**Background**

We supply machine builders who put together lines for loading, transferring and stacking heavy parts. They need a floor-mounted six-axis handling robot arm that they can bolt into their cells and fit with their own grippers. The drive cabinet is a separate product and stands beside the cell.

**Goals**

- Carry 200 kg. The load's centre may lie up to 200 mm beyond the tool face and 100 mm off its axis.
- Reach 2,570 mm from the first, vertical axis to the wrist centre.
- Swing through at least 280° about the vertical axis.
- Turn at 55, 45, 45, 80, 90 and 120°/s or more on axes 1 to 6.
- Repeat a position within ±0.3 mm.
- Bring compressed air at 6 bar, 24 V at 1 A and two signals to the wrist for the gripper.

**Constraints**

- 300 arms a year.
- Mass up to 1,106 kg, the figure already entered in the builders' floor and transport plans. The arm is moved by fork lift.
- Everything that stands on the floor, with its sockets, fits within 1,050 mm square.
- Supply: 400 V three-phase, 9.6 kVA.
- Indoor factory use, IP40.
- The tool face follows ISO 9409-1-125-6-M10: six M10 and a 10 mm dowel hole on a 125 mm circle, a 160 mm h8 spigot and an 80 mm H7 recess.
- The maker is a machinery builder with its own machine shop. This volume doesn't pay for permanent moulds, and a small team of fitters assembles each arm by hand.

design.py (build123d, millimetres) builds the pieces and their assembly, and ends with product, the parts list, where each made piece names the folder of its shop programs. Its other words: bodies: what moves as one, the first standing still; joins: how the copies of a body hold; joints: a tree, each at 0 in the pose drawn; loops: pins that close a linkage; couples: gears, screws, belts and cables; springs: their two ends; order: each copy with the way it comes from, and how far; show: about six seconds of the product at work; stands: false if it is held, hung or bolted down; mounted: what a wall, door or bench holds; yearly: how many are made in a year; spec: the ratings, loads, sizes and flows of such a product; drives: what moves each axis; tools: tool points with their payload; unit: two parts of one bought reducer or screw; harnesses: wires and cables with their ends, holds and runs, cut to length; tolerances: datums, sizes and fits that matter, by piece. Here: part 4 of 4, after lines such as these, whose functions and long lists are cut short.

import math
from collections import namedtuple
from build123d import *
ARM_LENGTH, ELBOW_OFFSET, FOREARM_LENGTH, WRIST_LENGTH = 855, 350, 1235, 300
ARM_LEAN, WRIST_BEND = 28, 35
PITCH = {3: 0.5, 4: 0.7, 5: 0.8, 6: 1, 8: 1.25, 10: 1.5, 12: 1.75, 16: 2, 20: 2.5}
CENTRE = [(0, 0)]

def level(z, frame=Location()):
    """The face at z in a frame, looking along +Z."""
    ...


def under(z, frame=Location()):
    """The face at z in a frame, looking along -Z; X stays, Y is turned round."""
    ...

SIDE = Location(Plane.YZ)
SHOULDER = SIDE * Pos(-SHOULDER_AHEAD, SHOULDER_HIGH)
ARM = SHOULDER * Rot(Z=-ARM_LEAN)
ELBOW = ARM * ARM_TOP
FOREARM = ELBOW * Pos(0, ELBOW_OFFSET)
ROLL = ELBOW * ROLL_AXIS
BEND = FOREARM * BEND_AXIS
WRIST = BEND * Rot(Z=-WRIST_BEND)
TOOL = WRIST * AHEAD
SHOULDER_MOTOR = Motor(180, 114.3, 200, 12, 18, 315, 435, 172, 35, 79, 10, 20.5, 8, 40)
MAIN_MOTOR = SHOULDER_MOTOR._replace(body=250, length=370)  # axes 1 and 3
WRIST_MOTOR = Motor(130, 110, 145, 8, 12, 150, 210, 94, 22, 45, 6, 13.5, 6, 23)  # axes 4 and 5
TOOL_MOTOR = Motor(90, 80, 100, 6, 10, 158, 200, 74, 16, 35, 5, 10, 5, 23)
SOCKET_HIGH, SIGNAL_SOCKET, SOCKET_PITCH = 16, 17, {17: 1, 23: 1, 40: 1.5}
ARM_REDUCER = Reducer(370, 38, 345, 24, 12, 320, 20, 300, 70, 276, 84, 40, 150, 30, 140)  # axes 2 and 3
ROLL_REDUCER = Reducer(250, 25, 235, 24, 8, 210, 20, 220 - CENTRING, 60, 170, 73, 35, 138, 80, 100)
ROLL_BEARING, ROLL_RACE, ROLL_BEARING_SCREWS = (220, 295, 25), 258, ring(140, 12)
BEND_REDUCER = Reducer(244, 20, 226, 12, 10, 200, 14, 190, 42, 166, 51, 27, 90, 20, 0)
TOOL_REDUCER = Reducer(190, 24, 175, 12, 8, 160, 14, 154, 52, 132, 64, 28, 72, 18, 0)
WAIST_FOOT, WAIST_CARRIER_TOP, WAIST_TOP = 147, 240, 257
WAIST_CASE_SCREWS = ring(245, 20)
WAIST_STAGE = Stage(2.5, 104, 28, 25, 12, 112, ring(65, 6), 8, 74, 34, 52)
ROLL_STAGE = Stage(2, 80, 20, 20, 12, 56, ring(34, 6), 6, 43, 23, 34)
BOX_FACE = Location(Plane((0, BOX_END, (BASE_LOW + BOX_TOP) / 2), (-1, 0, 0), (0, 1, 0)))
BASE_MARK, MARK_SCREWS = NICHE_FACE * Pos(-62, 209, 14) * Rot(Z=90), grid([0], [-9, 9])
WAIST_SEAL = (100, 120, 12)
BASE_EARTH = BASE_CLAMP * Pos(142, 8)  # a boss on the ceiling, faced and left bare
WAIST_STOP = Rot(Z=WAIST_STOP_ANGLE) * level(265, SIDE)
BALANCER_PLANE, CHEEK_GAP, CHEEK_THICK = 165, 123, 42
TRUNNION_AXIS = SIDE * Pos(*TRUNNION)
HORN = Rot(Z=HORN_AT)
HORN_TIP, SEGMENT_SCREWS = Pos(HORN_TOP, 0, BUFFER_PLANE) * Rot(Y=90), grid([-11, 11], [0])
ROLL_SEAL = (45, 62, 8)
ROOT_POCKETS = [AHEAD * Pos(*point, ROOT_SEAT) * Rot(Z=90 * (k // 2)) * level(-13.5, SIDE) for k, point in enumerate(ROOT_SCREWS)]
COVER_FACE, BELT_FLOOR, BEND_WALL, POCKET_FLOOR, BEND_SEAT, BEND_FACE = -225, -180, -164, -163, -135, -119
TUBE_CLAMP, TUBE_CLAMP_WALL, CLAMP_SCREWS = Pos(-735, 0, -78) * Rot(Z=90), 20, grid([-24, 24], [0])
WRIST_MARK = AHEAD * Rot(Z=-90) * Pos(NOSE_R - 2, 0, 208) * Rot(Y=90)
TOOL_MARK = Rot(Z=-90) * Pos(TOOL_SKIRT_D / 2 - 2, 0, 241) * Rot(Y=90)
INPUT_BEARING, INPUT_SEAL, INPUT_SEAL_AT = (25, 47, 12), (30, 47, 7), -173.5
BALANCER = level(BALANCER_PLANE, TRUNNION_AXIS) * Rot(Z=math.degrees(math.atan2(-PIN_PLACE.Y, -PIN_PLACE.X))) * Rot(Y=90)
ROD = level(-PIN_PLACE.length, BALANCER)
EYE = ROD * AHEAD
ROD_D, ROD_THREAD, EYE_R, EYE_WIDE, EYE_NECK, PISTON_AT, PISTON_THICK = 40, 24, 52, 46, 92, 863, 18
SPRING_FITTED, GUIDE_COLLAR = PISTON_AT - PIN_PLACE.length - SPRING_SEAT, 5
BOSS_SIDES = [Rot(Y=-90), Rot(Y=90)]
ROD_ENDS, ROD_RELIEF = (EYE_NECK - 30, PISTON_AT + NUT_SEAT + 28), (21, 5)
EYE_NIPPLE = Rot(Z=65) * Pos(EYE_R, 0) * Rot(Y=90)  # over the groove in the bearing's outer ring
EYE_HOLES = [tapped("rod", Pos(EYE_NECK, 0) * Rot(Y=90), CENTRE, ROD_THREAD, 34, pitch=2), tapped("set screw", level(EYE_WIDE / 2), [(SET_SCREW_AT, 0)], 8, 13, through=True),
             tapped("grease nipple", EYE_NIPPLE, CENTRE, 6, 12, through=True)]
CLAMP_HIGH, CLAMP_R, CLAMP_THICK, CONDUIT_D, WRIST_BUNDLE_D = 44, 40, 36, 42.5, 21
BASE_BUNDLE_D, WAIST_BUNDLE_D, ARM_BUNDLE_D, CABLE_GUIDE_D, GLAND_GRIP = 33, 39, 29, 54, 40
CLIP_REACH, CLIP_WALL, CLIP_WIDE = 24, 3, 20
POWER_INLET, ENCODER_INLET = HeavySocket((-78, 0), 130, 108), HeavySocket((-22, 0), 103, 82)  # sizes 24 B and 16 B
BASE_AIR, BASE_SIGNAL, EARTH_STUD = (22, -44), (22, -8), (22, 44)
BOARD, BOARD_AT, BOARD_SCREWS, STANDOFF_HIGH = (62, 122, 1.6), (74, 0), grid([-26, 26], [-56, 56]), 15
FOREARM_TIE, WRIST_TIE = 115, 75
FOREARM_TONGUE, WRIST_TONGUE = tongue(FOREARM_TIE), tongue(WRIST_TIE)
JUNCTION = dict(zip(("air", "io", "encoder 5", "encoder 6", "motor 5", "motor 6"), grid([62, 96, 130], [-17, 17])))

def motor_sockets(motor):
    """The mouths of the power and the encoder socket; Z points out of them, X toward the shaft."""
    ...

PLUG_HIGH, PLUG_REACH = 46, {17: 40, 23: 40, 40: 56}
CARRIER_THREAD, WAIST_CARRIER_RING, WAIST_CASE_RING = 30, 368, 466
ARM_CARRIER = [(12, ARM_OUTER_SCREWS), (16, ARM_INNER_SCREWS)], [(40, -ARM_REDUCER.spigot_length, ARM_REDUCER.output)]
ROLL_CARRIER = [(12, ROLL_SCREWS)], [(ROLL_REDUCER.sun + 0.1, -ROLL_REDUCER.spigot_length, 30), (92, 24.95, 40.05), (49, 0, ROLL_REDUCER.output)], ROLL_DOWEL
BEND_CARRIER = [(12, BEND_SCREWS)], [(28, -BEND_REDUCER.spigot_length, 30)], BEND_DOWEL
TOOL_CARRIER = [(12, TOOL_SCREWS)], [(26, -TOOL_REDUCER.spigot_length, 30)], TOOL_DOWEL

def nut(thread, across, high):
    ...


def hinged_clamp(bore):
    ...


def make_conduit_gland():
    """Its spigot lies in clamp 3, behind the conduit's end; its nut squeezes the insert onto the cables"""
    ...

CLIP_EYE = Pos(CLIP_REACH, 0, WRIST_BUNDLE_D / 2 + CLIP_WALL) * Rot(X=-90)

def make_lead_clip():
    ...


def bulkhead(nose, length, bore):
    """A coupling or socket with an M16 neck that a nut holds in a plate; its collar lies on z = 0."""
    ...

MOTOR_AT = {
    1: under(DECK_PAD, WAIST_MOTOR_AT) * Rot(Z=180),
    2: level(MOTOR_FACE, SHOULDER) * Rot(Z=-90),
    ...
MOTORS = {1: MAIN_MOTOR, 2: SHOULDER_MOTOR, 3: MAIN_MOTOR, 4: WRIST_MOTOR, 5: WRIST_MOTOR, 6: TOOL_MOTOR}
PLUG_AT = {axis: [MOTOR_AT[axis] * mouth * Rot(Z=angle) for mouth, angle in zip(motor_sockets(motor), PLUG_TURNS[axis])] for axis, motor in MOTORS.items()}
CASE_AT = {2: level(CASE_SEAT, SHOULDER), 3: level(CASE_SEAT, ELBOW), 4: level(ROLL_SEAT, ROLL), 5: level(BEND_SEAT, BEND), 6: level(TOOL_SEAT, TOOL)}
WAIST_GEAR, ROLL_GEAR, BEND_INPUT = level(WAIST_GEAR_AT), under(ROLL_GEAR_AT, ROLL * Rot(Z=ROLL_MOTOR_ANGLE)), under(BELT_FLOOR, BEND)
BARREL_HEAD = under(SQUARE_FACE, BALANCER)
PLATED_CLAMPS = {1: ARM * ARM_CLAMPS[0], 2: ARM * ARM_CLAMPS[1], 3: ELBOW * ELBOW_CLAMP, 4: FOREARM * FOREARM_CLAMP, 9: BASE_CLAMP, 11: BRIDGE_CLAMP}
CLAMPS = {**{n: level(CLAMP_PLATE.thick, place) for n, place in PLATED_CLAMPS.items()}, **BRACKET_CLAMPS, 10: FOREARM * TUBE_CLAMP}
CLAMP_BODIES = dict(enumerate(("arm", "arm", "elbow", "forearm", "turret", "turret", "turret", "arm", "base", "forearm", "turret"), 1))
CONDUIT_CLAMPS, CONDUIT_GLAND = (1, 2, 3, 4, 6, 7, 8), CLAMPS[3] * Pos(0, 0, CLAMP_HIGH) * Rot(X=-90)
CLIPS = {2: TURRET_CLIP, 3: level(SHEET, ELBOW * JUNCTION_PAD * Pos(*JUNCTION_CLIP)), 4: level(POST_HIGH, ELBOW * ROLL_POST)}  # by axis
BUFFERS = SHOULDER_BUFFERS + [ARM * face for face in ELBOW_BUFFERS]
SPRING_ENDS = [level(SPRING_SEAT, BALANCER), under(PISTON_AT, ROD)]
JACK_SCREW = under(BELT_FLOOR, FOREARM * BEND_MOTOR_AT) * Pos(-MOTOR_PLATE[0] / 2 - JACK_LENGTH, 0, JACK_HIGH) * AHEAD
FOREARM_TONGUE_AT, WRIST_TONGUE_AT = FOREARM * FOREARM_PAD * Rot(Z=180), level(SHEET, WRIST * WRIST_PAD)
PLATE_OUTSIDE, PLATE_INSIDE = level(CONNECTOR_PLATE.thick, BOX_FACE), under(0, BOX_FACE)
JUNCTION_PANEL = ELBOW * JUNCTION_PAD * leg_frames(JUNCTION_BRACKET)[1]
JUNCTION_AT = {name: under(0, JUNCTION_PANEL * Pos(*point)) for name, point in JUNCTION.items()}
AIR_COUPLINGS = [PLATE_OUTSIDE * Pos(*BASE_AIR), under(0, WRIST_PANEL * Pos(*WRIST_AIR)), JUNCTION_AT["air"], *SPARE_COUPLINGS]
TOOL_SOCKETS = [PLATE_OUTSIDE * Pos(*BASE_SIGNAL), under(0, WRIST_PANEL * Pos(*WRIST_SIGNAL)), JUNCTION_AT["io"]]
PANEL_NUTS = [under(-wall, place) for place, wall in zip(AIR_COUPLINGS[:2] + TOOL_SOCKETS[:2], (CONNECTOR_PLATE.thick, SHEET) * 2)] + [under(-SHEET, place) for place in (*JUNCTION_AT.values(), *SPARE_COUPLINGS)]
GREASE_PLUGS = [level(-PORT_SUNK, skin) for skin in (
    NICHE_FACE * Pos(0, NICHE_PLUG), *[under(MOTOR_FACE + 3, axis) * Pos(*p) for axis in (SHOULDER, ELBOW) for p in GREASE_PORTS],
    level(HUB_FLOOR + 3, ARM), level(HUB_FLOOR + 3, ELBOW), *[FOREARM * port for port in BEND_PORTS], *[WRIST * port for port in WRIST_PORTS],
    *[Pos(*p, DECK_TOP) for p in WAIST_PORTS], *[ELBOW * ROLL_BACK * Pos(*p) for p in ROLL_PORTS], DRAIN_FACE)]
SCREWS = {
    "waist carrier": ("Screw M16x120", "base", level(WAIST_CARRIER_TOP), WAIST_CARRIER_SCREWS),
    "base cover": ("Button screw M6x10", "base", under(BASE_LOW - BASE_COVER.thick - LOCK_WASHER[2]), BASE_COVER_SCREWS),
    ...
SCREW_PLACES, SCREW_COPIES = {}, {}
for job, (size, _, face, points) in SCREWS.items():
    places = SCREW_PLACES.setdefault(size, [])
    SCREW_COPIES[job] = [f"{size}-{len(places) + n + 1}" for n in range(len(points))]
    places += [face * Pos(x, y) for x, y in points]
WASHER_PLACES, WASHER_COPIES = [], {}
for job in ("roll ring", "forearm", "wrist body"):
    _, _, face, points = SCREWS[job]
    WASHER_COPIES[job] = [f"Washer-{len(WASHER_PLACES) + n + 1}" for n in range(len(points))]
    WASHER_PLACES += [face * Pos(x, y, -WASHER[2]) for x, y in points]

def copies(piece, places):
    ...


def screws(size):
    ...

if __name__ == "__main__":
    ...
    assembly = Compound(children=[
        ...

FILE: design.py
        CLAMPS[9] * hinged_clamp(BASE_BUNDLE_D),  # Base clamp-1
        CONDUIT_GLAND * make_conduit_gland(),  # Conduit gland-1
        *copies(make_lead_clip(), CLIPS.values()),  # Lead clip
        CLAMPS[5] * hinged_clamp(CABLE_GUIDE_D),  # Cable guide-1
        CLAMPS[10] * hinged_clamp(WRIST_BUNDLE_D),  # Cable clamp-1
        *copies(bulkhead(20, 34, 6), AIR_COUPLINGS),  # Air coupling
        *copies(bulkhead(17, 24, 5), TOOL_SOCKETS),  # Tool socket
        *copies(bulkhead(17, 24, 9), [JUNCTION_AT[f"motor {axis}"] for axis in (5, 6)]),  # Motor coupling
        *copies(bulkhead(17, 24, 7), [JUNCTION_AT[f"encoder {axis}"] for axis in (5, 6)]),  # Encoder coupling
        *copies(nut(16, 22, 5), PANEL_NUTS),  # Panel nut

        *screws("Screw M3x6"),  # Screw M3x6
        *screws("Screw M4x8"),  # Screw M4x8
        *screws("Screw M5x16"),  # Screw M5x16
        *screws("Screw M5x50"),  # Screw M5x50
        *screws("Screw M6x12"),  # Screw M6x12
        *screws("Screw M6x16"),  # Screw M6x16
        *screws("Screw M6x20"),  # Screw M6x20
        *screws("Screw M6x25"),  # Screw M6x25
        *screws("Screw M6x35"),  # Screw M6x35
        *screws("Screw M6x70"),  # Screw M6x70
        *screws("Screw M8x16"),  # Screw M8x16
        *screws("Screw M8x20"),  # Screw M8x20
        *screws("Screw M8x25"),  # Screw M8x25
        *screws("Screw M8x40"),  # Screw M8x40
        *screws("Screw M8x50"),  # Screw M8x50
        *screws("Screw M8x65"),  # Screw M8x65
        *screws("Screw M10x25"),  # Screw M10x25
        *screws("Screw M10x40"),  # Screw M10x40
        *screws("Screw M12x35"),  # Screw M12x35
        *screws("Screw M12x40"),  # Screw M12x40
        *screws("Screw M12x55"),  # Screw M12x55
        *screws("Screw M12x60"),  # Screw M12x60
        *screws("Screw M12x65"),  # Screw M12x65
        *screws("Screw M12x140"),  # Screw M12x140
        *screws("Screw M16x50"),  # Screw M16x50
        *screws("Screw M16x55"),  # Screw M16x55
        *screws("Screw M16x65"),  # Screw M16x65
        *screws("Screw M16x120"),  # Screw M16x120
        *screws("Button screw M6x10"),  # Button screw M6x10
        *screws("Button screw M6x16"),  # Button screw M6x16
        *screws("Button screw M6x20"),  # Button screw M6x20
        *screws("Button screw M6x25"),  # Button screw M6x25
        *screws("Button screw M10x20"),  # Button screw M10x20
        *screws("Sunk screw M6x20"),  # Sunk screw M6x20
    ])


# ---------------------------------------------------------------- product
def spot(frame, x=0, y=0, z=0):
    return [round(v, 3) for v in (frame * Pos(x, y, z)).position]


def way(frame, x=0, y=0, z=1):
    return [round(v, 7) for v in (frame * Pos(x, y, z)).position - frame.position]


def each(piece, *numbers):
    return [f"{piece}-{n}" for n in numbers]


def first(*pieces):
    return [f"{piece}-1" for piece in pieces]


def threads(m, face, points, depth, male=False, pitch=None):
    return [{"male": male, "d": m, "pitch": pitch or PITCH[m], "from": spot(face, x, y), "to": spot(face, x, y, -depth)} for x, y in points]


def made(material, finish, *names):
    return {name: {"folder": name.lower().replace(" ", "_"), "material": material, "finish": finish} for name in names}


def bought(name, material, finish, grams, thread_list=None):
    return {"bought": name, "material": material, "finish": finish, "grams": grams, **({"threads": thread_list} if thread_list else {})}


def servo(piece, motor, rating, kg):
    name = f"AC servo motor {motor.frame} frame, 400 V, {rating}, with 24 V brake, absolute encoder, thermistor and shaft seal"
    sockets = [t for mouth, d in zip(motor_sockets(motor), (motor.socket, SIGNAL_SOCKET)) for t in threads(d, mouth, CENTRE, 12, True, SOCKET_PITCH[d])]
    return {f"{piece} motor": bought(name, "aluminium", "black paint", 720 * kg, sockets),
            f"{piece} rotor": bought(name, "steel", "steel", 280 * kg, threads(motor.end_screw, level(motor.shaft_length), CENTRE, 3.5 * motor.end_screw))}


def cycloidal(piece, name, grams, case=None, carrier=None, shaft=None, finish="steel"):
    return {f"{piece} reducer {part}": bought(name, "steel", look, weight, listed)
            for part, look, weight, listed in zip(("case", "carrier", "input"), (finish, "steel", "steel"), grams, (case, carrier, shaft))}


def carrier_threads(unit, carrier):
    return [t for m, points in carrier[0] for t in threads(m, level(unit.output), points, CARRIER_THREAD)]


RED, BLACK, AMBER = "#e8141c paint", "#1c1c1e paint", "#b5520e plastic"
RATIO = {1: 37.34, 2: 192, 3: 192, 4: 36.75, 5: 111, 6: 121}  # of the reducers alone
PIECES = {
    **made("ductile iron", BLACK, "Base"),
    **made("ductile iron", RED, "Turret flange", "Turret", "Cheek", "Lower arm", "Elbow housing"),
    **made("aluminium A356", RED, "Forearm", "Wrist body"),
    **made("aluminium A356", BLACK, "Roll ring", "Belt cover"),
    **made("steel C45", "blackened steel", "Tool flange", "Rod eye", "Rod guide", "Piston", "Tension block", "Eye spacer"),
    **made("acetal (POM)", "white plastic", "Spring guide", "Sleeve liner"),
    **made("PET", "white plastic", "Glide sheet"),
    **made("alloy steel 42CrMo4", "blackened steel", "Trunnion pin", "Rod pin", "Pin cup"),
    **made("steel C45", "chrome", "Balancer rod"),
    **made("steel C45", "steel", "Waist sleeve", "Roll sleeve"),
    **made("case-hardening steel 16MnCr5", "steel", "Waist gear", "Waist pinion", "Roll gear", "Roll pinion"),
    **made("aluminium 6061-T6", "aluminium", "Input housing", "Post"),
    **made("structural steel S355", BLACK, "Barrel", "Barrel flange", "Barrel head", "End cap", "Trunnion boss", "Lifting pad"),
    **made("spring steel", "blackened steel", "Outer spring", "Inner spring"),
    **made("structural steel S355", "blackened steel", "Stop bar"),
    **made("TPU", "#5a2a0c plastic", "Stop segment"),
    **made("mild steel S235", BLACK, "Base cover", "Connector plate", "Clamp plate", "Forearm tongue", "Wrist tongue"),
    **made("structural steel S355", BLACK, "Centre bracket", "Rear bracket", "Front bracket", "Hub bracket", "Junction bracket", "Wrist bracket"),

    **made("steel C45", "zinc steel", "Screw plate", "Motor plate", "End washer", "Large end washer"),
    **made("aluminium 5052-H32", "aluminium", "Zero mark"),
    **made("FR4", "green", "Battery board"),
    **made("mild steel S235", BLACK, "Battery cover"),
    **servo("Shoulder", SHOULDER_MOTOR, "7.5 kW, 48 N m at 1500 rpm and 21 A, 2000 rpm at most", 36),
    **servo("Main", MAIN_MOTOR, "5.5 kW, 35 N m at 1500 rpm and 15 A, 2000 rpm at most", 29),
    **servo("Wrist", WRIST_MOTOR, "2.6 kW, 10 N m at 2500 rpm and 6 A", 10),
    **servo("Tool", TOOL_MOTOR, "1.3 kW, 4.1 N m at 3000 rpm and 3 A", 4.5),
    **cycloidal("Waist", "hollow cycloidal reducer, 4900 N m, ratio 37.34, with seal and main bearings for a tilt of 20000 N m", (34000, 52000, 6500),
                case=threads(16, level(WAIST_TOP), WAIST_CASE_SCREWS, 32), shaft=threads(8, level(0), WAIST_STAGE.screws, 20)),
    **cycloidal("Arm", "cycloidal reducer, 5390 N m, ratio 192, with main bearings, seal and input gear", (21000, 36000, 1300),
                carrier=carrier_threads(ARM_REDUCER, ARM_CARRIER), finish="blackened steel"),
    **cycloidal("Roll", "hollow cycloidal reducer, 1176 N m, ratio 36.75, with seal, without main bearings", (8500, 10500, 2800),
                carrier=carrier_threads(ROLL_REDUCER, ROLL_CARRIER), shaft=threads(6, level(0), ROLL_STAGE.screws, 20)),
    **cycloidal("Bend", "cycloidal reducer, 1078 N m, ratio 111, with main bearings, seal and keyed input shaft", (6300, 10300, 250),
                carrier=carrier_threads(BEND_REDUCER, BEND_CARRIER), shaft=threads(6, level(WRIST_MOTOR.shaft_length), CENTRE, 21)),
    **cycloidal("Tool", "cycloidal reducer, 412 N m, ratio 121, with main bearings, seal and input gear", (3900, 5400, 180), carrier=carrier_threads(TOOL_REDUCER, TOOL_CARRIER)),
    "Motor pulley": bought("timing pulley HTD 5M, 60 teeth, 25 mm belt, bore 22, keyway", "aluminium", "aluminium", 550),
    "Input pulley": bought("timing pulley HTD 5M, 80 teeth, 25 mm belt, web at one side, bore 19, keyway", "steel", "blackened steel", 1150),
    "Belt": {**bought("timing belt HTD 5M, high-torque grade, 25 wide, endless, 840 long, 168 teeth", "rubber", "black rubber", 72), "flexible": True},
    **{f"Input bearing {part}": bought("ball bearing 6005-2RS, 25 x 47 x 12", "steel", "steel", 40) for part in ("outer", "inner")},
    **{f"Eye bearing {part}": bought("spherical roller bearing 22208, sealed, with grease groove, 40 x 80 x 23", "steel", "steel", 260) for part in ("outer", "inner")},
    **{f"Roll bearing {part}": bought("bolted crossed roller bearing 220 x 295 x 25, sealed and preloaded, static 148 kN, dynamic 54 kN", "steel", "steel", 2550, listed)
       for part, listed in (("inner", None), ("outer", threads(8, level(ROLL_BEARING[2]), ROLL_BEARING_SCREWS, ROLL_BEARING[2])))},
    "Grease nipple": bought("straight cone-head grease nipple, M6 x 1, 7 across the flats", "steel", "zinc steel", 3.1, threads(6, level(0), CENTRE, 5.5, True)),
    "Circlip": {**bought("internal circlip DIN 472, 80 x 2.5", "spring steel", "blackened steel", 22), "flexible": True},
    "Trunnion bush": bought("bronze plain bush 50 x 56, graphite plugged, cut to 13 long", "bronze", "bronze", 60),
    "Rod bush": bought("wrapped bush 40 x 44 x 40, PTFE lined", "bronze", "bronze", 80),
    "Guide ring": {**bought("piston guide band 10 x 2.5, bronze-filled PTFE, cut from the roll", "PTFE", "brown plastic", 50), "flexible": True},
    **{name: bought("rotary shaft seal {} x {} x {}, type A, nbr".format(*size), "rubber NBR", "black rubber", size[1] // 2)
       for name, size in (("Waist seal", WAIST_SEAL), ("Roll seal", ROLL_SEAL), ("Input seal", INPUT_SEAL))},
    **{f"{name} O-ring": bought(f"O-ring {bore} x 3, NBR 70", "rubber NBR", "black rubber", bore // 36) for name, bore in (
        ("Waist carrier", 365), ("Waist case", 463), ("Arm case", 314), ("Arm carrier", 137), ("Roll case", 204), ("Roll carrier", 97), ("Bend case", 194), ("Tool case", 154))},
    **{f"{name} O-ring": bought(f"O-ring {bore} x 2, NBR 70", "rubber NBR", "black rubber", round(bore / 80, 1)) for name, bore in (
        ("Main motor", 117), ("Roll motor", 113), ("Tool motor", 83), ("Waist sleeve", 103), ("Roll sleeve", 48), ("Input housing", 65))},
    "Grease plug": bought("screw plug DIN908 M10x1, steel, with captive seal", "steel", "zinc steel", 7, threads(10, level(0), CENTRE, 8, True, 1)),
    "Dowel": {"bought": "ISO2338 12x30"},
    "Small dowel": {"bought": "ISO2338 10x20"},
    "Small washer": {"bought": "ISO7089 M8"},
    "Washer": bought("hardened washer 300 HV, 13 x 24 x 2.5", "steel", "zinc steel", 6),
    "Piston nut": bought("self-locking nut DIN 985, M24 x 2", "steel", "zinc steel", 125, threads(ROD_THREAD, level(24), CENTRE, 24, pitch=2)),
    "Set screw": {"bought": "ISO4026 M8x10"},
    "Jack screw": {"bought": "ISO4026 M6x30"},
    "Earth nut": {"bought": "ISO4032 M6"},
    "Shoulder buffer": bought("polyurethane stop buffer 50 x 25, 90 Shore A, bonded to a 3 mm steel plate for an M10 screw", "TPU", AMBER, 85),
    "Elbow buffer": bought("polyurethane stop pad 70 x 44 x 25, 90 Shore A, bonded to a 3 mm steel plate for two M6 screws, red", "TPU", "#e02a14 plastic", 140),
    "Conduit clamp": bought("hinged conduit clamp NW 32 with latch", "PA6", "black plastic", 120, threads(6, under(0), CLAMP_SCREWS, 16)),
    **{name: bought(f"hinged cable clamp with rubber insert, {bore} mm", "PA6", "black plastic", grams, threads(6, under(0), CLAMP_SCREWS, 16))
       for name, bore, grams in (("Cable clamp", WRIST_BUNDLE_D, 150), ("Base clamp", BASE_BUNDLE_D, 135))},
    "Waist clamp": bought(f"hinged cable clamp with rubber insert, {WAIST_BUNDLE_D} mm, and a socket for conduit NW 32", "PA6", "black plastic", 135, threads(6, under(0), CLAMP_SCREWS, 16)),
    "Conduit gland": bought(f"strain-relief end piece for conduit NW 32, split, with a rubber insert of {ARM_BUNDLE_D} mm", "PA6", "black plastic", 65),
    "Lead clip": bought(f"P-clip {WRIST_BUNDLE_D} mm, band {CLIP_WIDE} wide, rubber-lined steel, M6", "steel", "black rubber", 22),
    "Cable guide": bought("hinged cable guide ring, smooth bore 54 mm", "PA6", "black plastic", 100, threads(6, under(0), CLAMP_SCREWS, 16)),
    "Clamp latch": bought("hinged conduit clamp NW 32 with latch", "stainless steel 304", "stainless steel", 10),
    "Large power plug": bought("angled M40 power plug, 8 poles, 630 V 70 A, with screen clamp", "zinc", "black paint", 380, threads(MAIN_MOTOR.socket, level(0), CENTRE, 10, pitch=1.5)),
    "Power plug": bought("angled M23 power plug, 8 poles, 630 V 28 A, with screen clamp", "zinc", "black paint", 120, threads(WRIST_MOTOR.socket, level(0), CENTRE, 10, pitch=1)),
    "Motor coupling": bought("M17 bulkhead power socket, 7 poles, 630 V 14 A, with cable gland and screen clamp, M16 x 1 neck", "brass", "chrome", 50, threads(16, level(0), CENTRE, 12, True, 1)),
    "Encoder coupling": bought("M17 bulkhead signal socket, 8 poles, with cable gland, M16 x 1 neck", "brass", "chrome", 50, threads(16, level(0), CENTRE, 12, True, 1)),
    "Encoder plug": bought("angled M17 signal plug, 8 poles", "zinc", "black paint", 60, threads(SIGNAL_SOCKET, level(0), CENTRE, 10, pitch=1)),
    "Power socket": bought("heavy-duty bulkhead socket 24 B, frame with leading earth contact and screen clamps, six crimp modules: "
                           "three of 4 poles 830 V 40 A, two of 6 poles 500 V 16 A, one of 12 poles 250 V 10 A", "aluminium", "dark grey paint", 420),
    "Encoder socket": bought("heavy-duty bulkhead socket 16 B, crimp insert 72 poles, 250 V 10 A", "aluminium", "dark grey paint", 240),
    "Air coupling": bought("bulkhead air coupling M16 x 1, push-in for 6 mm hose", "brass", "chrome", 60, threads(16, level(0), CENTRE, 12, True, 1)),
    "Tool socket": bought("M12 panel socket, 4 poles, M16 x 1 neck", "brass", "chrome", 35, threads(16, level(0), CENTRE, 12, True, 1)),
    "Panel nut": bought("panel nut M16 x 1", "brass", "chrome", 8, threads(16, level(5), CENTRE, 5, pitch=1)),
    "Lock washer": bought("serrated lock washer DIN 6798 A 6.4", "spring steel", "zinc steel", 0.4),
    "Standoff": bought("hexagon standoff M3 x 15, male and female", "brass", "brass", 2, threads(3, level(0), CENTRE, 4, True) + threads(3, level(STANDOFF_HIGH), CENTRE, 7)),
    **{size: {"bought": {"Screw": "ISO4762", "Button": "ISO7380", "Sunk": "ISO10642"}[size.split()[0]] + " " + size.split()[-1], "finish": "zinc steel"} for size in SCREW_PLACES},
}
PIECES["Balancer rod"]["threads"] = threads(ROD_THREAD, under(ROD_ENDS[0]), CENTRE, 25, True, 2) + threads(ROD_THREAD, level(ROD_ENDS[1]), CENTRE, 30, True, 2)
PIECES["Rod eye"]["threads"] = threads(ROD_THREAD, EYE_HOLES[0].face, CENTRE, 34, pitch=2)


CLAMP_COPIES = {**{n: [f"Conduit clamp-{k}", f"Clamp latch-{k}"] for k, n in enumerate(CONDUIT_CLAMPS, 1)},
                5: ["Cable guide-1"], 9: ["Base clamp-1"], 10: ["Cable clamp-1"], 11: ["Waist clamp-1"]}
CLIP_COPIES = dict(zip(CLIPS, each("Lead clip", 1, 2, 3)))
JUNCTION_COPIES = dict(zip(JUNCTION, ["Air coupling-3", "Tool socket-3", *each("Encoder coupling", 1, 2), *each("Motor coupling", 1, 2)]))
JUNCTION_NUTS, COVER_WASHERS, SMALL_WASHERS = each("Panel nut", *range(5, 11)), each("Lock washer", *range(3, 11)), each("Small washer", *range(1, 13))
PLATE_COPIES = {n: f"Clamp plate-{k}" for k, n in enumerate(PLATED_CLAMPS, 1)}


def plugs(*axes):
    return [f"Large power plug-{axis}" if axis < 4 else f"Power plug-{axis - 3}" for axis in axes] + each("Encoder plug", *axes)


SERVOS = {1: first("Main motor", "Main rotor"), 2: first("Shoulder motor", "Shoulder rotor"), 3: ["Main motor-2", "Main rotor-2"],
          4: first("Wrist motor", "Wrist rotor"), 5: ["Wrist motor-2", "Wrist rotor-2"], 6: first("Tool motor", "Tool rotor")}
MOTOR_RINGS = dict(zip((1, 2, 3, 4, 6), each("Main motor O-ring", 1, 2, 3) + first("Roll motor O-ring", "Tool motor O-ring")))
BODIES = {
    "base": first("Base"),
    "turret": [*first("Turret", "Turret flange", "Cheek", "Waist reducer case", "Waist case O-ring", "Waist sleeve", "Arm reducer case", "Arm case O-ring", "Centre bracket", "Rear bracket", "Front bracket"),
               SERVOS[1][0], SERVOS[2][0], *plugs(1, 2), "Waist sleeve O-ring-1", "Sleeve liner-1", CLIP_COPIES[2], *each("Dowel", 1, 2, 3, 4), *each("Post", 1, 2, 3, 4), *each("Trunnion pin", 1, 2), *each("Shoulder buffer", 1, 2),
               *each("Grease plug", 2, 3, 13, 14), MOTOR_RINGS[1], MOTOR_RINGS[2]],
    "arm": [*first("Lower arm", "Rod pin", "Pin cup", "Eye bearing inner", "Stop segment", "Hub bracket"), *each("Arm reducer carrier", 1, 2), *each("Arm carrier O-ring", 1, 2),
            *each("Screw plate", *range(1, 7)), *each("Elbow buffer", 1, 2), *each("Eye spacer", 1, 2), *each("Grease plug", 6, 7)],
    "elbow": [*first("Elbow housing", "Roll reducer case", "Roll case O-ring", "Roll seal", "Roll bearing inner", "Junction bracket", "Conduit gland"), "Arm reducer case-2", "Arm case O-ring-2",
              *JUNCTION_COPIES.values(), *JUNCTION_NUTS, CLIP_COPIES[3], CLIP_COPIES[4], "Post-5",
              SERVOS[3][0], SERVOS[4][0], *plugs(3, 4), *each("Grease plug", 4, 5, 15, 16), MOTOR_RINGS[3], MOTOR_RINGS[4]],
    "forearm": [*first("Forearm", "Roll ring", "Roll reducer carrier", "Roll carrier O-ring", "Roll sleeve", "Belt cover", "Bend reducer case", "Bend case O-ring", "Input housing", "Input seal", "Motor plate", "Belt"),
                *each("Input bearing outer", 1, 2), *each("Grease plug", 8, 9), *each("Small dowel", 1, 2), SERVOS[5][0], *plugs(5),
                *first("Roll sleeve O-ring", "Input housing O-ring", "Tension block", "Jack screw", "Forearm tongue", "Roll bearing outer"), *SMALL_WASHERS],
    "wrist": [*first("Wrist body", "Bend reducer carrier", "Tool reducer case", "Tool case O-ring", "Wrist bracket", "Wrist tongue", "Zero mark"), *each("Air coupling", 2, 4, 5), "Tool socket-2",
              *each("Panel nut", 2, 4, 11, 12), *each("Grease plug", 10, 11, 12), "Small dowel-3", SERVOS[6][0], *plugs(6), MOTOR_RINGS[6]],
    "flange": [*first("Tool flange", "Tool reducer carrier"), "Zero mark-2", "Small dowel-4"],
    "waist input": first("Waist reducer input", "Waist gear"),
    "roll input": first("Roll reducer input", "Roll gear"),
    "bend input": [*first("Bend reducer input", "Input pulley"), *each("Input bearing inner", 1, 2), "End washer-3"],
    "rotor 1": [SERVOS[1][1], *first("Waist pinion", "Large end washer")],
    "rotor 2": [SERVOS[2][1], "Arm reducer input-1"],
    "rotor 3": [SERVOS[3][1], "Arm reducer input-2"],
    "rotor 4": [SERVOS[4][1], *first("Roll pinion", "End washer")],
    "rotor 5": [SERVOS[5][1], "Motor pulley-1", "End washer-2"],
    "rotor 6": [SERVOS[6][1], "Tool reducer input-1"],
    "barrel": [*first("Barrel", "Barrel flange", "End cap", "Lifting pad", "Barrel head", "Rod guide", "Rod bush", "Outer spring", "Inner spring", "Spring guide"), *each("Trunnion boss", 1, 2), *each("Trunnion bush", 1, 2)],
    "rod": [*first("Balancer rod", "Piston", "Piston nut", "Guide ring", "Rod eye", "Set screw", "Eye bearing outer", "Circlip", "Grease nipple"), "Spring guide-2"],
}
for job, (_, body, _, _) in SCREWS.items():
    BODIES[body] += SCREW_COPIES[job] + WASHER_COPIES.get(job, [])
for n, body in CLAMP_BODIES.items():
    BODIES[body] += CLAMP_COPIES[n] + ([PLATE_COPIES[n]] if n in PLATE_COPIES else [])


def hinge(name, on, moves, frame, travel=None):
    return {"name": name, "type": "hinge", "on": on, "moves": moves, "at": spot(frame), "axis": way(frame), **({"range": travel} if travel else {})}


def put(names, towards=None, travel=0):
    names = [names] if isinstance(names, str) else names
    return {"put": names, **({"from": way(towards), "travel": travel} if towards else {})}


def fasten(*jobs, sunk=5):
    return [put(SCREW_COPIES[job], SCREWS[job][2], int(SCREWS[job][0].split("x")[-1]) + sunk) for job in jobs]


def group(name, steps, towards=None, travel=0):
    """Builds a group aside and puts it in."""
    return [{"group": name, "steps": steps}, put("@" + name, towards, travel)]


def stretched_on(name):
    return {"put": [name], "in_place": "opened"}  # an O-ring is stretched over its spigot


def motor_steps(axis, *on_shaft):
    return [put(SERVOS[axis]), *[put(name, MOTOR_AT[axis], 90) for name in on_shaft], *fasten(f"shaft {axis}")]


def fit_motor(axis, *on_shaft):
    return [put(MOTOR_RINGS[axis], under(0, MOTOR_AT[axis]), 60), *group(f"motor {axis}", motor_steps(axis, *on_shaft), under(0, MOTOR_AT[axis]), 200), *fasten(f"motor {axis}")]


def fit_reducer(axis, parts, spigot_ring, *more):
    return [*group(f"reducer {axis}", [put(parts), stretched_on(spigot_ring), *more], CASE_AT[axis], 150), *fasten(f"case {axis}")]


def fit_clamp(n, carrier, job, path=None):
    return [{"group": f"clamp {n}", "steps": [put(carrier), put(CLAMP_COPIES[n], CLAMPS[n], 30), *fasten(f"clamp {n}")]},
            {"put": [f"@clamp {n}"], "path": path or [way(SCREWS[job][2], z=500)]}, *fasten(job)]


UP, DOWN, NEAR, FAR = level(0), under(0), SIDE, under(0, SIDE)
BASE_STEPS = [put("Base-1"), *fit_clamp(9, PLATE_COPIES[9], "plate 9"), put("Waist seal-1", UP, 100), put("Stop bar-1", WAIST_STOP, 70), *fasten("stop bar"),
              put("Zero mark-3", BASE_MARK, 10), *fasten("base mark"), put("Lock washer-2", DOWN, 10), *fasten("base earth")]
WAIST_STEPS = [put(first("Waist reducer case", "Waist reducer carrier", "Waist reducer input")), put("Waist carrier O-ring-1", DOWN, 20), put("Waist case O-ring-1", UP, 40)]
ELBOW_STEPS = [
    put("Elbow housing-1"),
    *fit_reducer(3, ["Arm reducer case-2", "Arm reducer carrier-2"], "Arm case O-ring-2", put("Arm carrier O-ring-2", NEAR, 20)),
    *fit_motor(3, "Arm reducer input-2"),
    put("Roll seal-1", under(0, ROLL), 30),
    *fit_reducer(4, first("Roll reducer case", "Roll reducer carrier", "Roll reducer input"), "Roll case O-ring-1", put("Roll carrier O-ring-1", ROLL, 20), put("Roll gear-1", ROLL_GEAR, 30), *fasten("roll gear"),
                 put(first("Roll bearing inner", "Roll bearing outer"), ROLL, 60)),
    put("Small dowel-1", ROLL, 20), put("Roll ring-1", ROLL, 100), put(WASHER_COPIES["roll ring"], ROLL, 10), *fasten("roll ring"),
    put(SMALL_WASHERS, ROLL, 20), *fasten("roll bearing", sunk=15), put("Small dowel-2", ROLL, 20),
    put("Roll sleeve O-ring-1", ROLL, 20), put("Roll sleeve-1", ROLL, 260), *fasten("roll sleeve"),
    put("Post-5", under(0, ROLL), 120), put(CLIP_COPIES[4], under(0, ROLL), 120), *fasten("clip 4"),
    *fit_motor(4, "Roll pinion-1", "End washer-1"),
    *group("junction", [put("Junction bracket-1"), put(list(JUNCTION_COPIES.values()), ROLL, 40), put(JUNCTION_NUTS, JUNCTION_PANEL, 30), put(CLIP_COPIES[3], FAR, 20), *fasten("clip 3")],
           under(0, ROLL), 120), *fasten("junction bracket"),
]
# The inner bearing is pressed onto the bare shaft by its inner ring, and then into the housing by its outer ring. The outer bearing goes in under a ram that bears
# on both its rings, with the shaft's end and the housing on one stepped anvil, so that no force passes through the balls.
INPUT_STEPS = [put("Input housing-1"), *group("input shaft", [put("Bend reducer input-1"), put(["Input bearing outer-2", "Input bearing inner-2"], FAR, 60)], NEAR, 80),
               put(first("Input bearing outer", "Input bearing inner"), FAR, 30), put("Input seal-1", NEAR, 30)]
WRIST_STEPS = [put("Wrist body-1"), *fit_reducer(6, first("Tool reducer case", "Tool reducer carrier"), "Tool case O-ring-1"),
               put("Small dowel-4", TOOL, 20), put("Tool flange-1", TOOL, 60), *fasten("tool flange", "tool side"),
               put("Zero mark-1", WRIST * WRIST_MARK, 10), put("Zero mark-2", TOOL * TOOL_MARK, 10), *fasten("wrist mark", "tool mark")]
FOREARM_STEPS = [
    put("Forearm-1"), {"put": ["Cable clamp-1"], "path": [way(ROLL, z=110), way(NEAR, z=250)]}, *fasten("clamp 10"),
    *fit_reducer(5, first("Bend reducer case", "Bend reducer carrier"), "Bend case O-ring-1", put("Small dowel-3", NEAR, 20)),
    *group("wrist", WRIST_STEPS, NEAR, 300), put(WASHER_COPIES["wrist body"], NEAR, 220), *fasten("wrist body", sunk=220),
    put(MOTOR_RINGS[6], under(0, TOOL), 20),
    {"group": "motor 6", "steps": motor_steps(6, "Tool reducer input-1")}, {"put": ["@motor 6"], "path": [way(TOOL, z=-102), way(NEAR, z=250)]}, *fasten("motor 6"),
    put("Grease plug-9", FAR, 60), put("Input housing O-ring-1", FAR, 60), *group("belt shaft", INPUT_STEPS, FAR, 90), *fasten("input housing"),
    put("Input pulley-1", FAR, 60), put("End washer-3", FAR, 20), *fasten("input pulley"),
    *group("tensioner", [put("Tension block-1"), put("Jack screw-1", JACK_SCREW, 35)], FAR, 60), *fasten("tensioner"),
    put("Motor plate-1", FAR, 60), *fasten("motor plate"), put(SERVOS[5], NEAR, 380), *fasten("motor 5"),
    put("Motor pulley-1", FAR, 60), put("End washer-2", FAR, 20), *fasten("shaft 5"),
    {"put": ["Belt-1"], "in_place": "wound"},  # it is endless: it goes on with the motor's pulley, and the jack screw then tensions it
    put("Belt cover-1", FAR, 30), *fasten("belt cover"),
]
# The springs are stacked on the rod at free length, and a press with a guard tube brings the head down on them while the eye is screwed on.
# The eye then rests on the rod guide and keeps them captive. In the barrel the piston meets the end cap 4 mm early: the head's screws draw the head home, and let it off, crosswise.
SPRING_PACK_STEPS = [
    put("Balancer rod-1"), put("Piston-1", ROD, 70), put("Piston nut-1", ROD, 40), {"put": ["Guide ring-1"], "in_place": "wound"},
    *[put(name, BARREL_HEAD, 800) for name in ("Spring guide-2", "Inner spring-1", "Outer spring-1", "Spring guide-1")],
    *group("head", [put("Barrel head-1"), put("Rod guide-1", BARREL_HEAD, 50), *fasten("rod guide"), put("Rod bush-1", BARREL_HEAD, 60)], BARREL_HEAD, 220),
    *group("eye", [put("Rod eye-1"), put(first("Eye bearing outer", "Eye bearing inner"), NEAR, 50), put("Circlip-1", NEAR, 20), put("Grease nipple-1", EYE * EYE_NIPPLE, 10)], BARREL_HEAD, 40),
    put("Set screw-1", EYE, 15),
]
BALANCER_STEPS = [
    put("Barrel-1"), put("Barrel flange-1", BARREL_HEAD, 20), put("End cap-1", BALANCER, 20), put("Lifting pad-1", BALANCER * Rot(X=-90), 30),
    *[put(name, BALANCER * side, 30) for name, side in zip([*each("Trunnion boss", 1, 2), *each("Trunnion bush", 1, 2)], BOSS_SIDES * 2)],
    *group("spring pack", SPRING_PACK_STEPS, BARREL_HEAD, 700), *fasten("barrel head"), put("Eye spacer-1", NEAR, 20), put("Eye spacer-2", FAR, 20),
]
PANEL_STEPS = [
    put("Connector plate-1"), put(first("Power socket", "Encoder socket", "Air coupling", "Tool socket"), BOX_FACE, 40), put(each("Panel nut", 1, 3), PLATE_INSIDE, 30),
    put("Lock washer-1", PLATE_INSIDE, 10), *fasten("earth", "sockets"), put("Earth nut-1", BOX_FACE, 10),
    put(each("Standoff", 1, 2, 3, 4), PLATE_INSIDE, 10), put("Battery board-1", PLATE_INSIDE, 20), *fasten("board"), put("Battery cover-1", BOX_FACE, 20), *fasten("battery cover"),
]
ORDER = [  # the robot is built and wired on a stand that is open under the base
    *group("base", BASE_STEPS),
    *group("reducer 1", WAIST_STEPS, UP, 150), *fasten("waist carrier"), put("Waist gear-1", UP, 30), *fasten("waist gear"),
    put("Turret flange-1", UP, 100), *fasten("waist case"), put(each("Dowel", 1, 2), UP, 30), put("Turret-1", UP, 80), *fasten("deck"),  # on flange sealant
    put("Waist sleeve O-ring-1", UP, 20), put("Waist sleeve-1", UP, 250), *fasten("waist sleeve"), put("Sleeve liner-1", UP, 250), *fasten("liner"),
    *fit_motor(1, "Waist pinion-1", "Large end washer-1"),
    put(each("Dowel", 3, 4), UP, 30), put("Cheek-1", UP, 80), *fasten("cheek"),
    put(each("Post", 1, 2, 3, 4), UP, 20), *fit_clamp(5, "Centre bracket-1", "centre bracket", [[0, 0, 60], [110, 0, 0], [0, 700, 0]]),
    *fit_reducer(2, first("Arm reducer case", "Arm reducer carrier"), "Arm case O-ring-1", put("Arm carrier O-ring-1", NEAR, 20)), *fit_motor(2, "Arm reducer input-1"),
    put("Shoulder buffer-1", BUFFERS[0], 20), put("Shoulder buffer-2", BUFFERS[1], 20), *fasten("buffer 1", "buffer 2"),
    put("Lower arm-1", NEAR, 250), put(each("Screw plate", 1, 2, 3), NEAR, 120), *fasten("shoulder outer", "shoulder inner"),
    put("Elbow buffer-1", BUFFERS[2], 20), put("Elbow buffer-2", BUFFERS[3], 20), *fasten("buffer 3", "buffer 4"),
    put("Stop segment-1", ARM * HORN * HORN_TIP, 70), *fasten("stop segment"), put(CLIP_COPIES[2], FAR, 20), *fasten("clip 2"), put("Pin cup-1", NEAR, 160),
    *group("balancer", BALANCER_STEPS, BALANCER, 900), put("Trunnion pin-1", NEAR, 70), put("Trunnion pin-2", FAR, 70), put("Rod pin-1", NEAR, 170), *fasten("trunnion 1", "trunnion 2", "pin cup", "rod pin", sunk=15),
    *group("elbow", ELBOW_STEPS, FAR, 200), put(each("Screw plate", 4, 5, 6), NEAR, 120), *fasten("elbow outer", "elbow inner"),
    *group("forearm", FOREARM_STEPS, ROLL, 40),
    *[{"put": [name], "path": [way(ROLL, z=70), way(FOREARM * pocket, z=400)]} for name, pocket in zip(WASHER_COPIES["forearm"] + SCREW_COPIES["forearm"], ROOT_POCKETS * 2)],
    *[put(f"Grease plug-{n}", place, 15) for n, place in enumerate(GREASE_PLUGS, 1) if n != 9],
    *[step for n in (1, 2, 3, 4) for step in fit_clamp(n, PLATE_COPIES[n], f"plate {n}")], *fit_clamp(11, PLATE_COPIES[11], "plate 11", [way(UP, z=200)]), put("Conduit gland-1", CONDUIT_GLAND, 30),
    *fit_clamp(6, "Rear bracket-1", "rear bracket"), *fit_clamp(7, "Front bracket-1", "front bracket"), *fit_clamp(8, "Hub bracket-1", "hub bracket"),
    *[put(plugs(axis), places[0], 15) for axis, places in PLUG_AT.items()],
    put("Wrist bracket-1", NEAR, 20), put(first("Wrist tongue", "Forearm tongue"), NEAR, 120), *fasten("wrist bracket", "forearm tongue"),
    put([*each("Air coupling", 2, 4, 5), "Tool socket-2"], TOOL, 40), put(each("Panel nut", 2, 4, 11, 12), under(0, TOOL), 30),
    *group("panel", PANEL_STEPS, BOX_FACE, 60), *fasten("connector plate"),
    *group("cover", [put("Base cover-1"), put("Glide sheet-1", UP, 10)], DOWN, 8), put(COVER_WASHERS, DOWN, 5), *fasten("base cover"),
]


# ---------------------------------------------------------------- wiring
# The cabinet (400 V three-phase, 9.6 kVA) with its fuses, its six servo drivers and the stop circuit that cuts them is left out; its cables plug into the base.
# Power socket: from each axis's driver U, V, W at 400 V and earth, and from its brake output 24 V, 1 A, fused at 2 A; one screened cable to each motor.
# The motors give 2.3 N m an ampere (axes 1 to 3), 1.7 (4 and 5) and 1.4 (6). Each driver carries its own motor's rated current without end, 15, 21, 15, 6, 6 and 3 A,
# and trips (I2t) above it; for 3 s it gives the 38, 36, 36, 14, 13 and 8 A of the peak torques. The full load takes 15.4, 13.4, 5.1 and 5 A at axes 2 to 5.
# Pins 1 to 12 (40 A) serve axes 1 to 3, pins 13 to 24 (16 A) axes 4 to 6, and pins 25 to 36, a module of their own, the brakes.
# Below clamp 11 the motor cables have no jackets: their cores lie loose in a tinned copper braid. It and each screen's drain wire end on the socket's earthed frame.
# The frame also earths the connector plate and the base, each on a bare stud, and serrated washers bond the base's cover.
# Encoder socket: from each driver 5 V, 0.15 A and an RS-485 pair, which also reports the motor's thermistor. The battery board adds 3.6 V
# from two fused lithium cells, so that the encoders count while the supply is off; one screened cable goes from it to each encoder.
# Their screens go through pin 7 to the board's earthed mounting pads, and on through the socket's frame. The 5 V outputs are limited to 0.5 A.
# For the tool: 24 V, 1 A, fused at 2 A, with two signals, and air at 6 bar, from the base's plate to the wrist's bracket.
POWER_CABLES = {1: ("4", 12.8, 15), 2: ("6", 15, 21), 3: ("4", 12.8, 15), 4: ("0.75", 8.1, 6), 5: ("0.75", 8.1, 6), 6: ("0.5", 7.2, 3)}  # mm2, across, amps
ENCODER_CORES = (("5V", "red", 0.15), ("0V", "black", 0.15), ("A", "blue", 0.02), ("B", "violet", 0.02), ("BAT", "orange", 0.01), ("BAT0", "brown", 0.01), ("SCREEN", "grey", 0))
TOOL_CORES = [["TOOL_24V", "1", "1", "brown", 1], ["TOOL_IN", "2", "2", "white", 0.1], ["TOOL_0V", "3", "3", "blue", 1], ["TOOL_OUT", "4", "4", "black", 0.5]]
# The contacts for U, V, W, earth, brake + and brake - in the round power plugs M40, M23 and M17. The earth contact leads, and is bonded to the shell.
POWER_CONTACTS = {40: ("U", "V", "W", "PE", "+", "-"), 23: ("1", "4", "3", "2", "A", "B"), 17: ("1", "2", "3", "PE", "4", "5")}
WRIST_AXES, COUPLINGS = (5, 6), {"air": "fitting", "io": "M12 4", "encoder": "M17 8", "motor": "M17 7"}


def at_plug(axis, signal):
    plug, thread = PLUG_AT[axis][signal], SIGNAL_SOCKET if signal else MOTORS[axis].socket
    return {"on": SERVOS[axis][0], "drawn": plugs(axis)[signal], "by": f"M{thread} 8", "at": spot(plug, PLUG_REACH[thread], 0, PLUG_HIGH), "out": way(plug, 1, 0, 0), "keyed": "numbered sleeves"}


def motor_ends(*axes):
    return {f"{kind} {axis}": at_plug(axis, kind == "encoder") for kind in ("motor", "encoder") for axis in axes}


def at_panel(copy, by, face, depth, **more):
    return {"on": copy, "by": by, "at": spot(face, z=-depth), "out": way(face, z=-1), **more}


def junction_socket(name):
    by, copy = COUPLINGS[name.split()[0]], JUNCTION_COPIES[name]
    return at_panel(copy, by, JUNCTION_AT[name], 22) if name == "air" else at_panel("Junction bracket-1", by, JUNCTION_AT[name], 22, drawn=copy, keyed="coded inserts")


def junction_plug(name):
    face = JUNCTION_AT[name]
    return {"on": JUNCTION_COPIES[name], "by": COUPLINGS[name.split()[0]], "at": spot(face, z=34 if name == "air" else 24), "out": way(face), "keyed": "coded inserts"}


def arm_end(kind, axis):
    return "elbow " * (axis in WRIST_AXES) + f"{kind} {axis}"


def power_cores(axis):
    """Net, pin of the base's socket, colour, mm2, amps."""
    size, _, amps = POWER_CABLES[axis]
    cores = [(f"{phase}{axis}", 4 * axis - 3 + k, colour, size, amps) for k, (phase, colour) in enumerate(zip("UVW", ("brown", "black", "grey")))]
    return cores + [("PE", 4 * axis, "green-yellow", size, 0), (f"BRAKE{axis}+", 23 + 2 * axis, "red", 0.5, 1), (f"BRAKE{axis}-", 24 + 2 * axis, "blue", 0.5, 1),
                    ("PE", f"screen{axis}", "grey", 0.5, 0)]


def power_pins(axis, end):
    """Where the cores and the screen end: at the jackets, the elbow's coupling or the motor's plug."""
    if end == "jackets":
        return [str(inlet) for _, inlet, *_ in power_cores(axis)]
    return [*POWER_CONTACTS[17 if end.startswith("elbow") else MOTORS[axis].socket], "shell"]


def power_cable(axis, start, end):
    size, d, _ = POWER_CABLES[axis]
    return {"kind": f"6x{size} screened torsion robot cable 600 V", "d": d, "from": start, "to": end,
            "cores": [[net, *pins, f"{colour} {mm2} mm2", amps] for (net, _, colour, mm2, amps), *pins in zip(power_cores(axis), power_pins(axis, start), power_pins(axis, end))]}


def tool_lines(start, end):
    return [{"kind": "PU hose 6x4", "d": 6, "from": f"{start} air", "to": f"{end} air"},
            {"kind": "4x0.34 screened robot cable", "d": 5.6, "from": f"{start} io", "to": f"{end} io", "cores": TOOL_CORES}]


def encoder_net(axis, core):
    return {"BAT0": "GND", "SCREEN": "SCREEN"}.get(core, f"E{axis}_{core}")


def encoder_cable(axis, start, end):
    return {"kind": "6x0.25 screened twisted robot cable", "d": 6.1, "from": start, "to": end,
            "cores": [[encoder_net(axis, net), str(pin), str(pin), colour, load] for pin, (net, colour, load) in enumerate(ENCODER_CORES, 1)]}


def link_pin(axis, core):
    """The pin of the board's 24-pole plug; each axis has two columns of it."""
    return 2 * axis - 1 + core % 2 + 12 * (core // 2)


def led(frame, *points):
    return [spot(frame, *p) for p in points]


def conduit(*via):
    return {"via": list(via), "cover": "conduit 32"}


def braided(*via):
    return {"via": list(via), "cover": "braid"}


def clamp_holds(*numbers):
    return {f"clamp {n}": {"by": CLAMP_COPIES[n][0], "at": spot(CLAMPS[n], z=CLAMP_HIGH), "along": way(CLAMPS[n], 0, 1, 0)} for n in numbers}


def clip_holds(*axes):
    return {f"clip {axis}": {"by": CLIP_COPIES[axis], "at": spot(CLIPS[axis] * CLIP_EYE), "along": way(CLIPS[axis] * CLIP_EYE)} for axis in axes}


# Both harnesses are finished and tested on the bench. The wrist's is threaded from the forearm: its slim plugs pass the roll sleeve one after the other.
# The inserts of clamp 11 and of the gland grip the cables where the conduit begins and ends. Clamp 4 is left free for the user's own hoses, and 5 only guides.
HARNESSES = [
    {"name": "Arm", "after": "Panel nut-4",
     "ends": {"power": at_panel("Connector plate-1", "heavy-duty", PLATE_OUTSIDE * Pos(*POWER_INLET.at), 18, drawn="Power socket-1", amps=40),
              "base air": at_panel("Air coupling-1", "fitting", AIR_COUPLINGS[0], 22),
              "base io": at_panel("Connector plate-1", "M12 4", TOOL_SOCKETS[0], 22, drawn="Tool socket-1"),
              "earth": {"on": "Connector plate-1", "by": "ring M6", "at": spot(BOX_FACE, *EARTH_STUD), "out": way(BOX_FACE, -1, 0, 0), "row": way(BOX_FACE, z=-1)},
              "base earth": {"on": "Base-1", "by": "ring M6", "at": spot(BASE_EARTH), "out": way(Rot(Z=15) * BOX_FACE), "row": way(BASE_EARTH)},
              "jackets": {"body": "turret", "by": "strip", "at": spot(CLAMPS[11], 0, 40, CLAMP_HIGH), "along": way(UP)},
              **{f"board {axis}": {"board": "Battery board-1", "ref": f"J{axis}", "keyed": "numbered sleeves"} for axis in MOTORS},
              **motor_ends(1, 2, 3, 4), **{f"elbow {name}": junction_socket(name) for name in JUNCTION}},
     "holds": {**clamp_holds(1, 2, 3, 6, 7, 8, 9, 11), **clip_holds(2, 3), "gland": {"by": "Conduit gland-1", "at": spot(CONDUIT_GLAND, z=GLAND_GRIP), "along": way(CONDUIT_GLAND)},
               "elbow fan": {"at": spot(ELBOW, 280, 268, 70), "along": way(ELBOW)}},

     "runs": [["earth", 120, "power"], ["base earth", 295, [90, 285, 100], "power"], braided("power", 285, "clamp 9"), ["base air", 270, "clamp 9"], ["base io", 270, "clamp 9"],
              *[[f"board {axis}", 275, "clamp 9"] for axis in MOTORS],
              # Axis 1: the greased bundle winds on the glide sheet and twists in the 0.6 m that rise from it, 270 degrees a metre if these took it all.
              # Its thickest members are 6.1 across, and bear 295.
              braided("clamp 9", 1420, [60, 115, 65], [175, 60, 70], [240, -60, 75], [180, -190, 80], [50, -240, 80], [-45, -185, 70], [-15, -70, 60], [8, -8, 170], [0, 0, 385],
                      [-25, 35, 550], "jackets", 40, "clamp 11"),
              ["clamp 11", 555, [-55, 130, 815], [-55, 215, 700], [-40, 170, 560], "motor 1"], ["clamp 11", 275, [-45, 110, 790], [-40, 150, 740], "encoder 1"],
              braided("clamp 11", 540, [-60, 0, 860], [-80, -150, 900], "clip 2"), ["clip 2", 240, "motor 2"], ["clip 2", 480, [-160, -280, 620], [-300, -270, 605], "encoder 2"],
              conduit("clamp 11", 1265, [-50, 110, 840], [-50, 220, 880], [-50, 335, 780], [-50, 400, 560], [40, 540, 430], [220, 560, 415], "clamp 6"),
              conduit("clamp 6", 450, [435, 280, 415], "clamp 7"),
              conduit("clamp 7", 1065, *led(SHOULDER, (200, -220, 430), (30, -30, 380)), "clamp 1"),
              conduit("clamp 1", 390, "clamp 2", 350, "clamp 8"),
              conduit("clamp 8", 1290, *led(ELBOW, (-140, 270, 420), (-320, 370, 520), (-460, 420, 380), (-320, 425, 225)), "clamp 3"), ["clamp 3", GLAND_GRIP, "gland"],
              braided("gland", 680, *led(ELBOW, (90, 400, 200), (190, 380, 60), (190, 385, -90), (135, 340, -150)), "clip 3"), ["clip 3", 250, "motor 3"], ["clip 3", 400, "encoder 3"],
              ["gland", 235, "motor 4"], ["gland", 305, "encoder 4"],
              braided("gland", 485, *led(ELBOW, (120, 370, 215), (250, 290, 170)), "elbow fan"), *[["elbow fan", length, f"elbow {name}"] for name, length in zip(JUNCTION, (180, 180, 145, 145, 115, 115))]],
     "wires": [["PE", "power.PE", "earth.1", "4 mm2 green-yellow"], ["PE", "power.PE2", "base earth.1", "4 mm2 green-yellow"],
               *[[net, f"power.{inlet}", f"jackets.{inlet}", f"{mm2} mm2 flex 600 V {colour}", amps] for axis in MOTORS for net, inlet, colour, mm2, amps in power_cores(axis)]],
     "cables": [*[power_cable(axis, "jackets", arm_end("motor", axis)) for axis in MOTORS], *[encoder_cable(axis, f"board {axis}", arm_end("encoder", axis)) for axis in MOTORS],
                *tool_lines("base", "elbow")]},
    {"name": "Wrist", "after": "Panel nut-4",
     "ends": {**{f"elbow {name}": junction_plug(name) for name in JUNCTION}, **motor_ends(*WRIST_AXES), "wrist air": at_panel("Air coupling-2", "fitting", AIR_COUPLINGS[1], 22),
              "wrist io": at_panel("Wrist bracket-1", "M12 4", TOOL_SOCKETS[1], 22, drawn="Tool socket-2")},
     "holds": {**clip_holds(4), **clamp_holds(10),
               "forearm tie": {"tie": "Forearm tongue-1", "at": spot(FOREARM_TONGUE_AT, FOREARM_TIE, 0, -9), "along": way(FOREARM_TONGUE_AT, 1, 0, 0)},
               "wrist tie": {"tie": "Wrist tongue-1", "at": spot(WRIST_TONGUE_AT, WRIST_TIE, 0, WRIST_TONGUE.thick + 9), "along": way(WRIST_TONGUE_AT, -1, 0, 0)}},
     "runs": [*[[f"elbow {name}", length, "clip 4"] for name, length in zip(JUNCTION, (210, 205, 160, 185, 160, 180))], braided("clip 4", 770, *led(ELBOW, (-310, 350, 0)), "clamp 10"),
              ["clamp 10", 210, *led(FOREARM, (-815, 60, -30)), "motor 5"], ["clamp 10", 180, *led(FOREARM, (-820, -52, -42)), "encoder 5"],
              braided("clamp 10", 240, *led(FOREARM, (-818, 0, 48)), "forearm tie"), braided("forearm tie", 445, *led(FOREARM, (-1080, 0, 200)), "wrist tie"),
              ["wrist tie", 345, *led(WRIST, (-100, 50, 165), (-95, 130, 150), (-45, 135, 115)), "motor 6"], ["wrist tie", 350, *led(WRIST, (-90, 45, 170), (-40, 110, 160), (40, 115, 120)), "encoder 6"],
              ["wrist tie", 100, "wrist air"], ["wrist tie", 110, "wrist io"]],
     "cables": [*[power_cable(axis, f"elbow motor {axis}", f"motor {axis}") for axis in WRIST_AXES], *[encoder_cable(axis, f"elbow encoder {axis}", f"encoder {axis}") for axis in WRIST_AXES],
                *tool_lines("elbow", "wrist")]},
    {"name": "Encoder link", "after": "Battery board-1",
     "ends": {"socket": at_panel("Connector plate-1", "heavy-duty", PLATE_OUTSIDE * Pos(*ENCODER_INLET.at), 18, drawn="Encoder socket-1", amps=10), "board": {"board": "Battery board-1", "ref": "J7"},
              "screen": {"board": "Battery board-1", "ref": "J8"}},
     "runs": [{"via": ["socket", 125, "board"], "cover": "twisted"}, ["socket", 160, "screen"]],
     "wires": [[encoder_net(axis, net), f"socket.{4 * axis - 3 + core}", f"board.{link_pin(axis, core)}", f"AWG24 {colour}", load]
               for axis in MOTORS for core, (net, colour, load) in enumerate(ENCODER_CORES[:4])] + [["SCREEN", "socket.PE", "screen.1", "AWG20 grey", 0]]},
]

product = {
    "name": "Six-axis handling robot, 200 kg, 2570 mm",
    "yearly": 300,
    "pieces": PIECES,
    "bodies": BODIES,
    "joins": [
        *[[name, "Barrel-1", "weld"] for name in (*first("Barrel flange", "End cap", "Lifting pad"), *each("Trunnion boss", 1, 2))],
        *[[f"Trunnion bush-{n}", f"Trunnion boss-{n}", "press"] for n in (1, 2)],
        *[[f"Input bearing {part}-{n}", seat_in, "press"] for n in (1, 2) for part, seat_in in (("outer", "Input housing-1"), ("inner", "Bend reducer input-1"))],
        *[[f"Dowel-{n}", seat_in, "press"] for n, seat_in in enumerate(first("Turret flange", "Turret flange", "Turret", "Turret"), 1)],
        *[[f"Small dowel-{n}", seat_in, "press"] for n, seat_in in enumerate(first("Roll reducer carrier", "Roll ring", "Bend reducer carrier", "Tool reducer carrier"), 1)],
        ["Glide sheet-1", "Base cover-1", "glue"], ["Conduit gland-1", CLAMP_COPIES[3][0], "clamp"],
        *[[*first(piece, seat_in), "press"] for piece, seat_in in (
            ("Rod bush", "Rod guide"), ("Eye bearing outer", "Rod eye"), ("Waist seal", "Base"), ("Roll seal", "Elbow housing"), ("Input seal", "Input housing"),
            ("Eye bearing inner", "Rod pin"))],
    ],
    "joints": [  # the ranges are the controller's limits; axes 1 to 3 have a stop beyond each end
        hinge("waist", "base", "turret", level(200), [-160, 160]),
        hinge("shoulder", "turret", "arm", CASE_AT[2], [ARM_LEAN - 35, ARM_LEAN + 85]),
        hinge("elbow", "arm", "elbow", CASE_AT[3], [-105, 80]),
        hinge("roll", "elbow", "forearm", CASE_AT[4], [-180, 180]),
        hinge("bend", "forearm", "wrist", CASE_AT[5], [WRIST_BEND - 95, WRIST_BEND + 95]),
        hinge("tool", "wrist", "flange", CASE_AT[6], [-360, 360]),
        hinge("waist input", "turret", "waist input", level(200)),
        hinge("roll input", "elbow", "roll input", CASE_AT[4]),
        hinge("bend input", "forearm", "bend input", level(BELT_FLOOR, BEND)),
        *[hinge(f"rotor {axis}", on, f"rotor {axis}", MOTOR_AT[axis]) for axis, on in enumerate(("turret", "turret", "elbow", "elbow", "forearm", "wrist"), 1)],
        hinge("balancer swing", "turret", "barrel", level(BALANCER_PLANE, TRUNNION_AXIS)),
        {"name": "balancer stroke", "type": "slide", "on": "barrel", "moves": "rod", "at": spot(BARREL_HEAD), "axis": way(BARREL_HEAD)},
    ],
    "loops": [{"between": ["rod", "arm"], "at": spot(EYE), "axis": way(EYE)}],
    "couples": [
        {"follows": "waist input", "drive": "waist", "ratio": -RATIO[1], "between": first("Waist reducer input", "Waist reducer carrier"), "unit": True},
        {"follows": "rotor 1", "drive": "waist input", "ratio": WAIST_STAGE.wheel / WAIST_STAGE.pinion, "between": first("Waist pinion", "Waist gear")},
        {"follows": "rotor 2", "drive": "shoulder", "ratio": RATIO[2], "between": first("Arm reducer input", "Arm reducer carrier"), "unit": True},
        {"follows": "rotor 3", "drive": "elbow", "ratio": -RATIO[3], "between": ["Arm reducer input-2", "Arm reducer carrier-2"], "unit": True},
        {"follows": "roll input", "drive": "roll", "ratio": RATIO[4], "between": first("Roll reducer input", "Roll reducer carrier"), "unit": True},
        {"follows": "rotor 4", "drive": "roll input", "ratio": -ROLL_STAGE.wheel / ROLL_STAGE.pinion, "between": first("Roll pinion", "Roll gear")},
        {"follows": "bend input", "drive": "bend", "ratio": RATIO[5], "between": first("Bend reducer input", "Bend reducer carrier"), "unit": True},
        {"follows": "rotor 5", "drive": "bend input", "between": first("Motor pulley", "Input pulley"), "belt": "Belt-1"},
        {"follows": "rotor 6", "drive": "tool", "ratio": RATIO[6], "between": first("Tool reducer input", "Tool reducer carrier"), "unit": True},
    ],
    "springs": [{"copy": name, "from": ["barrel", spot(SPRING_ENDS[0], z=z)], "to": ["rod", spot(SPRING_ENDS[1], z=z)]} for name, z in (("Outer spring-1", 0), ("Inner spring-1", GUIDE_COLLAR))],
    # rated: the lesser of the reducer's rating at 15 rpm and the motor's torque through the gearing at 85%.
    # With 200 kg at the flange, gravity asks up to 9570 N m of the shoulder, and the balancer leaves it 5380 at worst.
    # The load's centre may lie 200 beyond the flange and 100 off its axis: axes 2 to 6 then hold 5780, 5020, 1060, 1060 and 200 N m at worst.
    # That is 7% over the shoulder's rating; since it turns at 8.7 rpm at most, its reducer still lasts 1.3 times its rated hours, and its motor gives 7830.
    # With that load the controller keeps the tool's acceleration under 3.5 m/s2.
    "drives": [{"joint": joint, "by": SERVOS[axis], "rated": rated, "peak": 2.5 * rated, "speed": speed, "brake": True} for axis, (joint, rated, speed) in enumerate(
        (("waist", 4100, 63), ("shoulder", 5390, 52), ("elbow", 5390, 52), ("roll", 1176, 94), ("bend", 1078, 101), ("tool", 412, 133)), 1)],
    "tools": [{"on": "Tool flange-1", "at": spot(TOOL, z=WRIST_LENGTH), "payload_kg": 200}],
    "harnesses": HARNESSES,
    "order": ORDER,
    "show": [
        {"move": {"waist": -50, "shoulder": 62, "elbow": 8, "bend": 83}, "seconds": 2},
        {"move": {"shoulder": 74, "elbow": 10, "bend": 69, "tool": 90}, "seconds": 0.8},
        {"move": {"waist": 10, "shoulder": 35, "elbow": -15, "roll": 80, "bend": 100, "tool": -60}, "seconds": 1.3},
        {"move": {"waist": 70, "shoulder": 66, "elbow": 0, "roll": 0, "bend": 87, "tool": -180}, "seconds": 1.2},
        {"move": {"waist": 0, "shoulder": 0, "elbow": 0, "bend": 0, "tool": 0}, "seconds": 1.7},
    ],
    # The cheek is screwed to its turret with a mandrel through both trunnion seats; their two dowel holes are then drilled and reamed in one, and the pair stays together.
    "tolerances": {"together": [["Turret", "Cheek"]]},
    "stands": False,
    "mounted": ["Base-1"],
    "spec": {"grams": 1106000, "volts": 400, "watts": 9600, "ip": 40, "mates": [["Tool flange-1", "PCD 125"]],
             "flows": [{"of": "air", "bar": 6, "in": spot(AIR_COUPLINGS[0], z=30), "out": spot(AIR_COUPLINGS[1], z=30), "bore": 4}]},
}
